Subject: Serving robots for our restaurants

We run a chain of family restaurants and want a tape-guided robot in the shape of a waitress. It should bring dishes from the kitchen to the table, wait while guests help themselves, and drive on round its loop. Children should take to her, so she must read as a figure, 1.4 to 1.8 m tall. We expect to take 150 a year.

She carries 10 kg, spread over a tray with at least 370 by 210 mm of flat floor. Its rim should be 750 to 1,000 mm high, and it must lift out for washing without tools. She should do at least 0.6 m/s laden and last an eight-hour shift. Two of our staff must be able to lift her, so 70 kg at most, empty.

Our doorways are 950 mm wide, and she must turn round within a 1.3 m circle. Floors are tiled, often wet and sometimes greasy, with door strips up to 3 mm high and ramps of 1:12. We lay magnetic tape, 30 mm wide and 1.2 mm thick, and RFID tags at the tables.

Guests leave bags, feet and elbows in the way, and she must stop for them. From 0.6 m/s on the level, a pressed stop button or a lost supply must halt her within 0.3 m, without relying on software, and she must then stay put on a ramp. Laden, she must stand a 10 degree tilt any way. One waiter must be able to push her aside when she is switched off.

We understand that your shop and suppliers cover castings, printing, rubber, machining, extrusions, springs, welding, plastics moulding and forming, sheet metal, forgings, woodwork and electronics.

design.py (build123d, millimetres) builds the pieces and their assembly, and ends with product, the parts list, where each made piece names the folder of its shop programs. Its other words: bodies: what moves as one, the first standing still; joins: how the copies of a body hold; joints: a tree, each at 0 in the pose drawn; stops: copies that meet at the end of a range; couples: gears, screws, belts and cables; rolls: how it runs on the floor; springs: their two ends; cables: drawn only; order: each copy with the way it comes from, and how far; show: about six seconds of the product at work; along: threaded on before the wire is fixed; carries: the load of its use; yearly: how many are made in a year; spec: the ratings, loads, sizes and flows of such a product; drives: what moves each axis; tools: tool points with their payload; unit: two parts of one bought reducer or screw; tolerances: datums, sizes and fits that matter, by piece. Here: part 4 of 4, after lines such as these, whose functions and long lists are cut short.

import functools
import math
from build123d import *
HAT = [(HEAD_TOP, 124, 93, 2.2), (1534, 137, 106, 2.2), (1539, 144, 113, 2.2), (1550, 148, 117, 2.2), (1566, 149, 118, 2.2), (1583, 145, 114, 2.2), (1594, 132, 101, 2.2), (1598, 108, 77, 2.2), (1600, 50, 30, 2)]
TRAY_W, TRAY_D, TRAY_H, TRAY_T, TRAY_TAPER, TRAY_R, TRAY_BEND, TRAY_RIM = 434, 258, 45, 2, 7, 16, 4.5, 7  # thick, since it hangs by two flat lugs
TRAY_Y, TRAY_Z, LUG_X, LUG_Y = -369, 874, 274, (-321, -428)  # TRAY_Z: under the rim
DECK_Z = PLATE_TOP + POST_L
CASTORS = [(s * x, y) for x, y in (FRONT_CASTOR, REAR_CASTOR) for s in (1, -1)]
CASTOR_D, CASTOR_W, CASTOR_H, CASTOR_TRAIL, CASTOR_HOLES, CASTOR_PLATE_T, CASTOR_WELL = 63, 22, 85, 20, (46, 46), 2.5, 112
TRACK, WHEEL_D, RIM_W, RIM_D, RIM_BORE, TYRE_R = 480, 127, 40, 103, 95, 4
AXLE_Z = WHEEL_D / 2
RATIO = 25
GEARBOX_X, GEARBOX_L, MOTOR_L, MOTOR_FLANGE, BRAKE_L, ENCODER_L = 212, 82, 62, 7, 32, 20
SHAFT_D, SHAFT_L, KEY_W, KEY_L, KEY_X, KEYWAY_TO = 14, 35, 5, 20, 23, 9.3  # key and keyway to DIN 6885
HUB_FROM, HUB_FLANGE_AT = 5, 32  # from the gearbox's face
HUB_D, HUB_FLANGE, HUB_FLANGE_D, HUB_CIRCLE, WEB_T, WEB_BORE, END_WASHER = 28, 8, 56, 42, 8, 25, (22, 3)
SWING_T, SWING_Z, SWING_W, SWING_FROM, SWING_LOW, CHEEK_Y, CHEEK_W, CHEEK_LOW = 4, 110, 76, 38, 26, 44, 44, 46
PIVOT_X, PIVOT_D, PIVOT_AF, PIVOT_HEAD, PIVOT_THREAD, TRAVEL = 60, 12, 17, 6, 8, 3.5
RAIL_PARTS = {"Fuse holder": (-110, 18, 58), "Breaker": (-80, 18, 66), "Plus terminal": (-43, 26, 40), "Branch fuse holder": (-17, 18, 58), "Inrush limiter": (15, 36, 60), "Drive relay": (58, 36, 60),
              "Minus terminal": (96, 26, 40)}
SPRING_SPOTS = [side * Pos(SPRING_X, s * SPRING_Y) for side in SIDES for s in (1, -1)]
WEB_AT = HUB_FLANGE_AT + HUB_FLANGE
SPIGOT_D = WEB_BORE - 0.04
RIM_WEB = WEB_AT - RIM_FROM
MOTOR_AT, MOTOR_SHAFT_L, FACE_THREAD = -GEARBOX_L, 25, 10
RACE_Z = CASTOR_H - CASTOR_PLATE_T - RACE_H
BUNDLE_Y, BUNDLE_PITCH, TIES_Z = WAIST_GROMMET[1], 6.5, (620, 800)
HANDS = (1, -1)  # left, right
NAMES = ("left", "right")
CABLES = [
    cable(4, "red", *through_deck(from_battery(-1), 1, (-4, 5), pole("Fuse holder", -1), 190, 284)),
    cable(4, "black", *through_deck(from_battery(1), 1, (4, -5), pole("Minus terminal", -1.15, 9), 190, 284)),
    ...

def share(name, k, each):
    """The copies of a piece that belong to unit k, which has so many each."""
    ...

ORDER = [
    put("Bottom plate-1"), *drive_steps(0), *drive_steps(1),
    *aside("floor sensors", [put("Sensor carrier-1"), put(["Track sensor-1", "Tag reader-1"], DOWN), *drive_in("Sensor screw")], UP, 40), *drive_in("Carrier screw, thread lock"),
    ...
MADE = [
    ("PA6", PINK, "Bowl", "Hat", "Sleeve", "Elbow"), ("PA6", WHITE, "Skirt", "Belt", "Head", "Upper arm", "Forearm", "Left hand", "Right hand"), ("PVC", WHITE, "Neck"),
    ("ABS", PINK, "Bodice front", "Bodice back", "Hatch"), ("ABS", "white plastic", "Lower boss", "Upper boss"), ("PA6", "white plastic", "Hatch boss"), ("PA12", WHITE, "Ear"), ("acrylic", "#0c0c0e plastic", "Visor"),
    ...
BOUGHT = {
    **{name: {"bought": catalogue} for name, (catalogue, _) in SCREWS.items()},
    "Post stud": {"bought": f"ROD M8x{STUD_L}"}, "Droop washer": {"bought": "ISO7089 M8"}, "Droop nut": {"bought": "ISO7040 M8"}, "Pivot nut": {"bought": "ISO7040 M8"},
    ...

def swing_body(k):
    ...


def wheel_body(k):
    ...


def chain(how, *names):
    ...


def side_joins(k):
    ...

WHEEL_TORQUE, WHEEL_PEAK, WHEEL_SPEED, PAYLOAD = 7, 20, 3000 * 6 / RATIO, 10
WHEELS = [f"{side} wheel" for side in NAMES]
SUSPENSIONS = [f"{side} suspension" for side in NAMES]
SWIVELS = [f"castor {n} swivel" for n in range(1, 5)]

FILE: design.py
product = {
    "name": "Restaurant waitress robot, tape guided",
    "yearly": 150,
    "pieces": {**{name: {"folder": name.lower().replace(" ", "_"), "material": material, "finish": finish} for material, finish, *names in MADE for name in names}, **BOUGHT},
    "bodies": {"frame": ["Bottom plate-1"],
               **{f"{side} {name}": names for k, side in enumerate(NAMES) for name, names in (("swing", swing_body(k)), ("wheel", wheel_body(k)), ("rotor", [f"{name}-{k + 1}" for name in ("Motor rotor", "Gearbox input", "Clamp screw")]))},
               **{f"castor {n} {name}": [f"Castor {name}-{n}"] for n in range(1, 5) for name in ("fork", "wheel")}},
    # Welds are MIG fillets. Glue is methacrylate, on bare, primed faces; between a shell and a core or the visor it is elastic polyurethane
    "joins": [*side_joins(0), *side_joins(1), *[[f"{name}-1", "Column-1", "weld"] for name in ("Column foot", "Waist plate", "Column cap", "Chest pad")],
              *chain("weld", "Beam plate-1", "Shoulder beam-1", "Neck plate-1", "Neck post-1", "Head plate-1"),
              *[[f"{name}-1", "Rail-1", "snap"] for name in RAIL_PARTS],
              *[[f"Magnet-{n}", "Head-1" if n < 4 else "Hat-1", "glue"] for n in range(1, 7)], *[[f"Magnet-{n}", f"Magnet-{n + 3}", "magnet"] for n in (1, 2, 3)],
              *[[f"Buffer-{n + lower}", f"Spring rod-{n}", "press"] for n in range(1, 5) for lower in (0, 4)], *[[tie, "Column-1", "tie"] for tie in share("Cable tie", 0, len(TIES_Z))],
              *[[boss, "Bowl-1", "glue"] for boss in share("Hatch boss", 0, 4)], ["Visor-1", "Head-1", "glue"], ["Sensor baffle-1", "Depth sensor-1", "glue"], ["Speaker-1", "Bodice back-1", "glue"],
              ["Scarf-1", "Bodice front-1", "rests"],
              ["Battery strap-1", "Battery-1", "tie"]],
    "joints": [
        *[joint for s, side in zip(HANDS, NAMES) for joint in (
            {"name": f"{side} suspension", "type": "hinge", "on": "frame", "moves": f"{side} swing", "at": [s * PIVOT_X, 0, AXLE_Z], "axis": [0, -s, 0], "range": [-TRAVEL, TRAVEL]},
            {"name": f"{side} wheel", "type": "hinge", "on": f"{side} swing", "moves": f"{side} wheel", "at": [s * TRACK / 2, 0, AXLE_Z], "axis": [1, 0, 0]},
            {"name": f"{side} rotor", "type": "hinge", "on": f"{side} swing", "moves": f"{side} rotor", "at": [s * (GEARBOX_X + MOTOR_AT), 0, AXLE_Z], "axis": [1, 0, 0]})],
        *[joint for n, (x, y) in enumerate(CASTORS, 1) for joint in (
            {"name": f"castor {n} swivel", "type": "hinge", "on": "frame", "moves": f"castor {n} fork", "at": [x, y, RACE_Z], "axis": [0, 0, 1]},
            {"name": f"castor {n} wheel", "type": "hinge", "on": f"castor {n} fork", "moves": f"castor {n} wheel", "at": [x, y + CASTOR_TRAIL, CASTOR_D / 2], "axis": [1, 0, 0]})]],
    "stops": [{"joint": f"{side} suspension", "at": at, "between": [f"Swing bracket-{k + 1}", f"Buffer-{2 * k + first}"]} for k, side in enumerate(NAMES) for at, first in ((TRAVEL, 1), (-TRAVEL, 5))],
    "couples": [{"follows": f"{side} rotor", "drive": f"{side} wheel", "ratio": RATIO, "between": [f"Gearbox input-{k + 1}", f"Gearbox output-{k + 1}"], "unit": True} for k, side in enumerate(NAMES)],

    "drives": [{"joint": f"{side} wheel", "by": [f"Servo motor-{k + 1}", f"Motor rotor-{k + 1}"], "rated": WHEEL_TORQUE, "peak": WHEEL_PEAK, "speed": WHEEL_SPEED, "brake": True} for k, side in enumerate(NAMES)],
    "springs": [{"copy": f"Spring-{k + 1}", "from": [f"{NAMES[k // 2]} swing", [spot.position.X, spot.position.Y, SWING_Z + SWING_T]], "to": ["frame", [spot.position.X, spot.position.Y, DECK_Z]]}
                for k, spot in enumerate(SPRING_SPOTS)],
    "rolls": {"along": [0, -1, 0], "wheels": [*[[wheel, f"Tyre-{k + 1}"] for k, wheel in enumerate(WHEELS)], *[[f"castor {n} wheel", f"Castor wheel-{n}"] for n in range(1, 5)]]},
    "tools": [{"on": "Tray-1", "at": [0, TRAY_Y, TRAY_Z - TRAY_H + 2 * TRAY_T], "payload_kg": PAYLOAD}],
    "carries": [{"on": ["Tray-1"], "newtons": 10 * PAYLOAD}],
    "tolerances": {"Hub": {"general": "ISO 2768-mK", "datums": [[-10, 0, HUB_FROM], [-SHAFT_D / 2, 0, KEY_X]],
                           "features": [{"at": [-SHAFT_D / 2, 0, KEY_X], "size": "H7"}, {"at": [-SPIGOT_D / 2, 0, WEB_AT + WEB_T / 2], "size": "h8", "position": 0.05}]},
                   "Rim": {"general": "ISO 2768-mK", "datums": [[HUB_CIRCLE / 2, 0, RIM_WEB], [WEB_BORE / 2, 0, RIM_WEB + WEB_T / 2]], "features": [{"at": [WEB_BORE / 2, 0, RIM_WEB + WEB_T / 2], "size": "H8"}]},
                   "together": [["Beam flange", "Arm flange"]]},
    "cables": CABLES,
    "order": ORDER,
    "show": [{"light": True, "seconds": 0.5}, {"move": {"roll": 600}, "seconds": 2}, {"light": True, "seconds": 1},
             {"move": {"roll": 850, **dict.fromkeys(SUSPENSIONS, TRAVEL), **dict.fromkeys(SWIVELS, 20)}, "seconds": 1.2}, {"move": {"roll": 1100, **dict.fromkeys(SUSPENSIONS + SWIVELS, 0)}, "seconds": 1.2}],
    "spec": {"grams": 61000, "size": [None, None, HAT[-1][0]], "volts": 24, "watts": 58, "run_hours": 8},
}
